Visit note: pull studs for CAT40 toolholders

The customer runs a large group of machining centres and fits one pull stud (retention knob) to each CAT40 holder. The drawbar's gripper holds the tool by this stud. They and their dealers will take 20,000 a year.

**Holder, measured from its small end face**
- End face 24.5 mm across.
- Counterbore 16.28 mm (0.641 in) across, 5 mm deep.
- Below it, a 5/8-11 UNC-2B right-hand thread. Nothing may reach deeper than 30 mm.

**Gripper, measured from the same face**
- Head 14.9 to 15.0 mm across, with a 45 degree pull face (±0.25 degrees).
- Outer edge of the pull face at 25.15 ±0.1 mm; top at 32.15 ±0.1 mm.
- Neck 9.9 to 10.0 mm across. The fingers need it clear from 10 mm above the end face upwards.
- The head must enter between the open fingers without catching.

**Loads and duty**
- Drawbar pull up to 12 kN. No yield at a 30 kN proof pull.
- The drawbar knocks the top at every release.
- Up to 200 tool changes a day, 250 days a year, for three years.
- Spindle speed up to 12,000 rpm. No coolant passes through these spindles.

**Fitting**
- Tightened to 50 N m; more swells the holder. The joint must not open under the drawbar's pull.
- They use a slotted 3/4 in (19.05 mm) knob socket, which passes over the head and needs 3 mm of grip height.

**Environment**
- Cutting-fluid mist and grease in use. Six months on a shelf, bagged, without rust.

The maker is a toolholder firm with sawing, milling, grinding, turning, gear cutting, welding and inspection. Its suppliers offer forgings, cold-headed parts, castings, sintered parts, mouldings, springs, heat treatment, plating and other coatings.

## Design

**What the stud has to survive**

The holder and the gripper fix both ends. I choose what lies between them, the steel and the way it is made. Three loads matter:
- 12 kN of pull, repeated 200 × 250 × 3 = 150,000 times, and 30 kN once at proof.
- 50 N m of tightening torque.
- A knock on the top at each release.

The 10 mm neck is the smallest section, so it governs strength.

**Design decisions**

1. **One solid piece.** A through bore would let the same stud serve coolant-fed spindles. With a 4 mm bore the neck keeps 65 mm² of its 78 mm², and the proof stress rises from 385 to 459 N/mm². That is below the core's assumed yield of 800 N/mm² before any notch is counted, but the bore adds a long drilling operation for coolant that these spindles don't have. The solid top also gives the drawbar a full face to strike.

2. **A hard skin on a tough core.** The fingers rub and press on the pull face, while the neck and thread carry repeated tension. A steel tempered for toughness throughout would wear sooner under the fingers; one hardened throughout would be brittle in the neck. I choose case-hardening steel 20MnCr5, carburized 0.7 mm deep and tempered to 58 HRC. I take the core's yield as about 800 N/mm², to be confirmed on the first lot.

3. **A soft thread.** At the pitch line a thread tooth is about half the 2.31 mm pitch thick, or 1.15 mm. A 0.7 mm case from both flanks would harden it right through. The thread is therefore stopped off before carburizing.

4. **Neck 9.96 mm, head 14.94 mm.** Both sit inside the gripper's bands. The neck sees 12,000 / 77.9 = 154 N/mm² in service and 30,000 / 77.9 = 385 N/mm² at proof.

5. **Different radii at the two ends of the neck.** Under the head the radius is 1 mm. It leaves a pull face from 10.5 to 14.94 mm across, which is 88 mm² seen along the axis. A 3 mm radius there would leave only 67 mm². With the fingers bearing all round, the pressure is 12,000 / 88 = 136 N/mm². At the flange no finger bears, so the radius is 3 mm. It ends 9 mm above the seat, below the fingers' 10 mm limit.

6. **An entry cone of 30 degrees a side, 4.2 mm long.** It narrows the head to a flat top about 9.7 mm across, so the nose enters the fingers with about 2.6 mm in hand on each side compared with the full head. Its 60 degree included angle also fits a driving cup for grinding.

7. **A flange that stops on the holder's end.** It is 24 mm across, just inside the 24.5 mm end face, and 6 mm thick. The flange sets the gripper heights, so the tip must never bottom. The tip ends 26.35 mm below the seat, 3.65 mm short of the limit.

8. **Two flats over a ledge.** A hexagon would also take a spanner, but needs six cuts where the slotted socket uses two faces. The flats are 18.9 mm across, 0.15 mm under the socket. Cut right through the flange, they would narrow the seat to 1.3 mm beside the counterbore. Stopping them 2 mm above the seat keeps a full ring 3.56 mm wide. Placing them opposite each other keeps the stud balanced. The flange's upper chamfer is 0.5 mm, which leaves the socket 4 − 0.2 − 0.5 = 3.3 mm of height at the ends of each flat; a 1 mm chamfer would leave 2.8 mm there, short of the 3 mm it needs.

9. **A pilot for centring, a thread for pulling.** Thread play alone would leave the head's position to chance. A 16.2 mm pilot leaves 0.08 mm of play in the counterbore. With its undercut it is 4.7 mm long, inside the 5 mm depth.

10. **Thread and relief.** The 5/8-11 UNC-2A thread is 15.5 mm long with a 1.6 mm end chamfer, which leaves (15.5 − 1.6) / 2.31 = 6 full turns. Between thread and pilot, a 12.6 mm relief about 4.5 mm long gives the threading tool nearly two pitches to run out. At proof it sees 30,000 / 124.7 = 241 N/mm².

11. **Preload.** With a torque factor of 0.2, 50 N m gives 50 / (0.2 × 0.015875) = 15.7 kN, more than the 12 kN pull. The joint stays closed as long as the factor is below 50 / (12,000 × 0.015875) = 0.26, so the thread is fitted lightly oiled.

**From bar to blackened stud**

A head and a flange on either side of a thin neck form an undercut that a plain heading die can't release. A split-die forging would release, but every mating face would still need turning. At 20,000 a year, in lots of one or two thousand, I turn from 25 mm bar. The price is waste: with 3 mm for parting, each blank weighs about 237 g for a 78 g stud.

1. **Turn**, threaded end out. Face and centre the end, support it on the tailstock, then cut thread, pilot, seat, neck and head in one holding so that they run true to each other. Part off at the top.
2. **Mill**, gripped by the thread in a split bush. Face the top, then cut the flats and their 0.25 mm edge breaks from the head's side. The flats stand almost 2 mm outside the head, so the cutter clears it.
3. **Tumble** while soft, so that no hard flange strikes a soft thread.
4. **Carburize, quench and temper**, with the thread stopped off.
5. **Grind** pilot, seat and pull face, 0.1 mm a side, between the centre hole and a cup on the entry cone. An undercut 1.5 mm wide and 0.5 mm deep at the seat lets the wheel run out.
6. **Black oxide and oil.** This adds no measurable size to the ground faces and avoids the hydrogen risk of electroplating hard steel.
7. **Proof pull, crack test, gauge, re-oil and bag.**

Bought in: steel bar, heat treatment and black oxide. The stud has no insert, seal or screw.

**Fitting it to the holder**

1. Check that the knob's standard and angle suit the machine; similar-looking knobs don't interchange.
2. Clean the holder's thread, counterbore and end face, and lock the holder in a fixture.
3. Oil the thread lightly and screw the stud in by hand until the flange seats.
4. Tighten to 50 N m on the flats.
5. Check that there is no gap under the flange, then try a tool change.

**Check against the brief**

| Target | Verdict |
|---|---|
| 20,000 a year | To be tested: machine hours are not yet worked out |
| Holder fit | Met by size: pilot 16.2 in 16.28 mm, flange 24 on 24.5 mm, depth 26.35 of 30 mm |
| Gripper sizes | Met by design: head 14.94, neck 9.96, heights 25.15 and 32.15 mm, 45 degrees |
| Neck clear from 10 mm up | Met: clear from 9 mm |
| Entry without catching | To be tested in a spindle |
| No yield at 30 kN | Not yet shown: 385 N/mm² nominal in the neck, but about 1.9 times that, 730, at the 1 mm radius if it is taken as a square shoulder, against an assumed 800. Confirm the core's yield and measure samples for stretch after the proof pull; if they stretch, the radius must grow |
| 50 N m | Met: 127 N/mm² of shear in the relief if it took all the torque, with 126 N/mm² of tension; 254 combined, against a yield of about 800 |
| Joint stays closed at 12 kN | Met up to a torque factor of 0.26; to be tested with the customer's oil |
| Socket grip of 3 mm | Met by size: 3.55 mm in the middle of each flat and 3.3 mm at its extreme ends; still to be tested with the socket |
| 150,000 pulls and release knocks in three years | To be tested |
| 12,000 rpm | To be tested; pilot play allows 78 g × 0.04 mm = 3.1 g mm of unbalance |
| Six months without rust; mist and grease in use | Both to be tested |

**Weak spots I accept**
- The 1 mm radius under the head is a notch right beside the loaded face. Studs should be inspected yearly for cracks, dents and stretch, and never reground. A stud that breaks there can throw its tool, so finished samples must stand three lives, 3 × 150,000 = 450,000 pulls at 12 kN, without a crack before release, and every stud must be replaced after its three years. If a sample cracks, the radius must grow, which costs pull face and must be checked against the fingers' inner edges.
- The black oxide protects only while it is oiled.
- The shop needs gauges for this head and thread before the first lot.

design.py (build123d, millimetres) builds the pieces and their assembly, and ends with product, the parts list, where each made piece names the folder of its shop programs. Its other words: bodies: what moves as one, the first standing still; order: each copy with the way it comes from, and how far; stands: false if it is held, hung or bolted down; mounted: what a wall, door or bench holds; part_of: the larger machine; yearly: how many are made in a year; spec: the ratings, loads, sizes and flows of such a product.

FILE: design.py
"""CAT40 retention knob (pull stud), solid, with a 45 degree pull face."""
from math import radians, tan

from build123d import *


INCH = 25.4
LENGTH = 58.5

# Gripper end: the 45 degree MAS 403 head, at the heights of a CAT40 knob
PROJECTION = 32.15  # 1.266 in, seat to top
GRIP_HEIGHT = 25.15  # 0.990 in, seat to the outer edge of the pull face
HEAD_D = 14.94  # 15, 0 to -0.1
NECK_D = 9.96  # 10, 0 to -0.1
PULL_ANGLE = 45
ENTRY_ANGLE = 30
ENTRY_LENGTH = 4.2
TOP_R = 0.3
ROOT_R = 1  # under the head
NECK_R = 3  # into the collar

# Collar: seats on the small end of a CAT40 holder, 24.5 across
COLLAR_D = 24
COLLAR_T = 6
COLLAR_CHAMFER = 0.5  # leaves the socket 3.3 of height at the ends of the flats
SEAT_CHAMFER = 0.3
ACROSS_FLATS = 18.9  # for a 3/4 in knob socket
FLAT_HEIGHT = 4
FLAT_ROOT_R = 0.2
FLAT_CHAMFER = 0.25

# Holder end: ASME B5.50 CAT40, with a 5/8-11 UNC-2A right-hand thread
PILOT_D = 16.2  # in the holder's 0.641 in counterbore
PILOT_LENGTH = 4.7
PILOT_CHAMFER = 0.5
UNDERCUT_D = 15.2  # wheel run-out at the seat
UNDERCUT_WIDTH = 1.5
UNDERCUT_R = 0.5
RELIEF_D = 12.6
RELIEF_R = 0.8
THREAD_D = 5 / 8 * INCH
PITCH = INCH / 11
THREAD_LENGTH = 15.5
THREAD_CHAMFER = 1.6

# Centre hole in the threaded end, for the tailstock and the grinder: DIN 332-A 2 x 4.25
CENTRE_D = 4.25
CENTRE_ANGLE = 60
CENTRE_DRILL_D = 2
CENTRE_DEPTH = 4

# Heights above the threaded end
SEAT_Z = LENGTH - PROJECTION
RELIEF_Z = THREAD_LENGTH + (THREAD_D - RELIEF_D) / 2
PILOT_Z = SEAT_Z - PILOT_LENGTH
UNDERCUT_Z = SEAT_Z - UNDERCUT_WIDTH
COLLAR_Z = SEAT_Z + COLLAR_T
LEDGE_Z = COLLAR_Z - FLAT_HEIGHT
GRIP_Z = SEAT_Z + GRIP_HEIGHT
ROOT_Z = GRIP_Z - (HEAD_D - NECK_D) / 2 / tan(radians(PULL_ANGLE))
ENTRY_Z = LENGTH - ENTRY_LENGTH
TOP_D = HEAD_D - 2 * ENTRY_LENGTH * tan(radians(ENTRY_ANGLE))


def corner(sketch, r, z):
    """The corner of a sketch at radius r and height z."""
    return sketch.vertices().sort_by_distance((r, z, 0))[0]


def make_pull_stud():
    with BuildPart() as stud:
        # Turned body
        with BuildSketch(Plane.XZ) as body:
            Polygon(
                (0, 0), (THREAD_D / 2, 0), (THREAD_D / 2, THREAD_LENGTH),
                (RELIEF_D / 2, RELIEF_Z), (RELIEF_D / 2, PILOT_Z),
                (PILOT_D / 2, PILOT_Z), (PILOT_D / 2, UNDERCUT_Z),
                (UNDERCUT_D / 2, UNDERCUT_Z + (PILOT_D - UNDERCUT_D) / 2), (UNDERCUT_D / 2, SEAT_Z),
                (COLLAR_D / 2, SEAT_Z), (COLLAR_D / 2, COLLAR_Z),
                (NECK_D / 2, COLLAR_Z), (NECK_D / 2, ROOT_Z),
                (HEAD_D / 2, GRIP_Z), (HEAD_D / 2, ENTRY_Z),
                (TOP_D / 2, LENGTH), (0, LENGTH),
                align=None,
            )
            chamfer(corner(body, THREAD_D / 2, 0), THREAD_CHAMFER)
            chamfer(corner(body, PILOT_D / 2, PILOT_Z), PILOT_CHAMFER)
            chamfer(corner(body, COLLAR_D / 2, SEAT_Z), SEAT_CHAMFER)
            chamfer(corner(body, COLLAR_D / 2, COLLAR_Z), COLLAR_CHAMFER)
            fillet(corner(body, RELIEF_D / 2, RELIEF_Z), RELIEF_R)
            fillet(corner(body, RELIEF_D / 2, PILOT_Z), RELIEF_R)
            fillet(corner(body, UNDERCUT_D / 2, SEAT_Z), UNDERCUT_R)
            fillet(corner(body, NECK_D / 2, COLLAR_Z), NECK_R)
            fillet(corner(body, NECK_D / 2, ROOT_Z), ROOT_R)
            fillet(corner(body, TOP_D / 2, LENGTH), TOP_R)
        revolve(axis=Axis.Z)

        # Centre hole
        with Locations(-Plane.XY):
            CounterSinkHole(CENTRE_DRILL_D / 2, CENTRE_D / 2, CENTRE_DEPTH, CENTRE_ANGLE)

        # Two wrench flats with a broken top edge; the ledge keeps the seat a full ring
        with BuildSketch(Plane.YZ) as flats:
            Polygon(
                (ACROSS_FLATS / 2, LEDGE_Z), (COLLAR_D, LEDGE_Z), (COLLAR_D, COLLAR_Z),
                (ACROSS_FLATS / 2 - FLAT_CHAMFER, COLLAR_Z), (ACROSS_FLATS / 2, COLLAR_Z - FLAT_CHAMFER),
                align=None,
            )
            fillet(corner(flats, ACROSS_FLATS / 2, LEDGE_Z), FLAT_ROOT_R)
            mirror(about=Plane.YZ)
        extrude(amount=COLLAR_D / 2, both=True, mode=Mode.SUBTRACT)
    return stud.part


if __name__ == "__main__":
    assembly = Compound(children=[
        Location((0, 0, 0)) * make_pull_stud(),  # Pull stud-1
    ])

product = {
    "name": "CAT40 retention knob (pull stud)",
    "yearly": 20000,
    "part_of": "CAT40 toolholder",
    "pieces": {
        "Pull stud": {
            "folder": "pull_stud",
            "material": "case-hardening steel 20MnCr5",
            "finish": "blackened steel",
            "threads": [{"male": True, "d": THREAD_D, "pitch": PITCH, "from": [0, 0, 0], "to": [0, 0, THREAD_LENGTH]}],
        },
    },
    "bodies": {"stud": ["Pull stud-1"]},
    "order": [{"put": ["Pull stud-1"]}],
    "stands": False,
    "mounted": ["Pull stud-1"],  # screwed into its toolholder at 50 N m, collar tight on the end
    "spec": {
        "size": [COLLAR_D, COLLAR_D, LENGTH],
        "grams": 78,
        "mates": [["Pull stud-1", "CAT40 pull stud"], ["Pull stud-1", "5/8-11"]],
        # The drawbar's pull, which the gripper spreads round the pull face, stands on the axis
        "loads": [{"on": "Pull stud-1", "newtons": 12000, "way": [0, 0, 1], "at": [0, 0, GRIP_Z]}],
    },
}
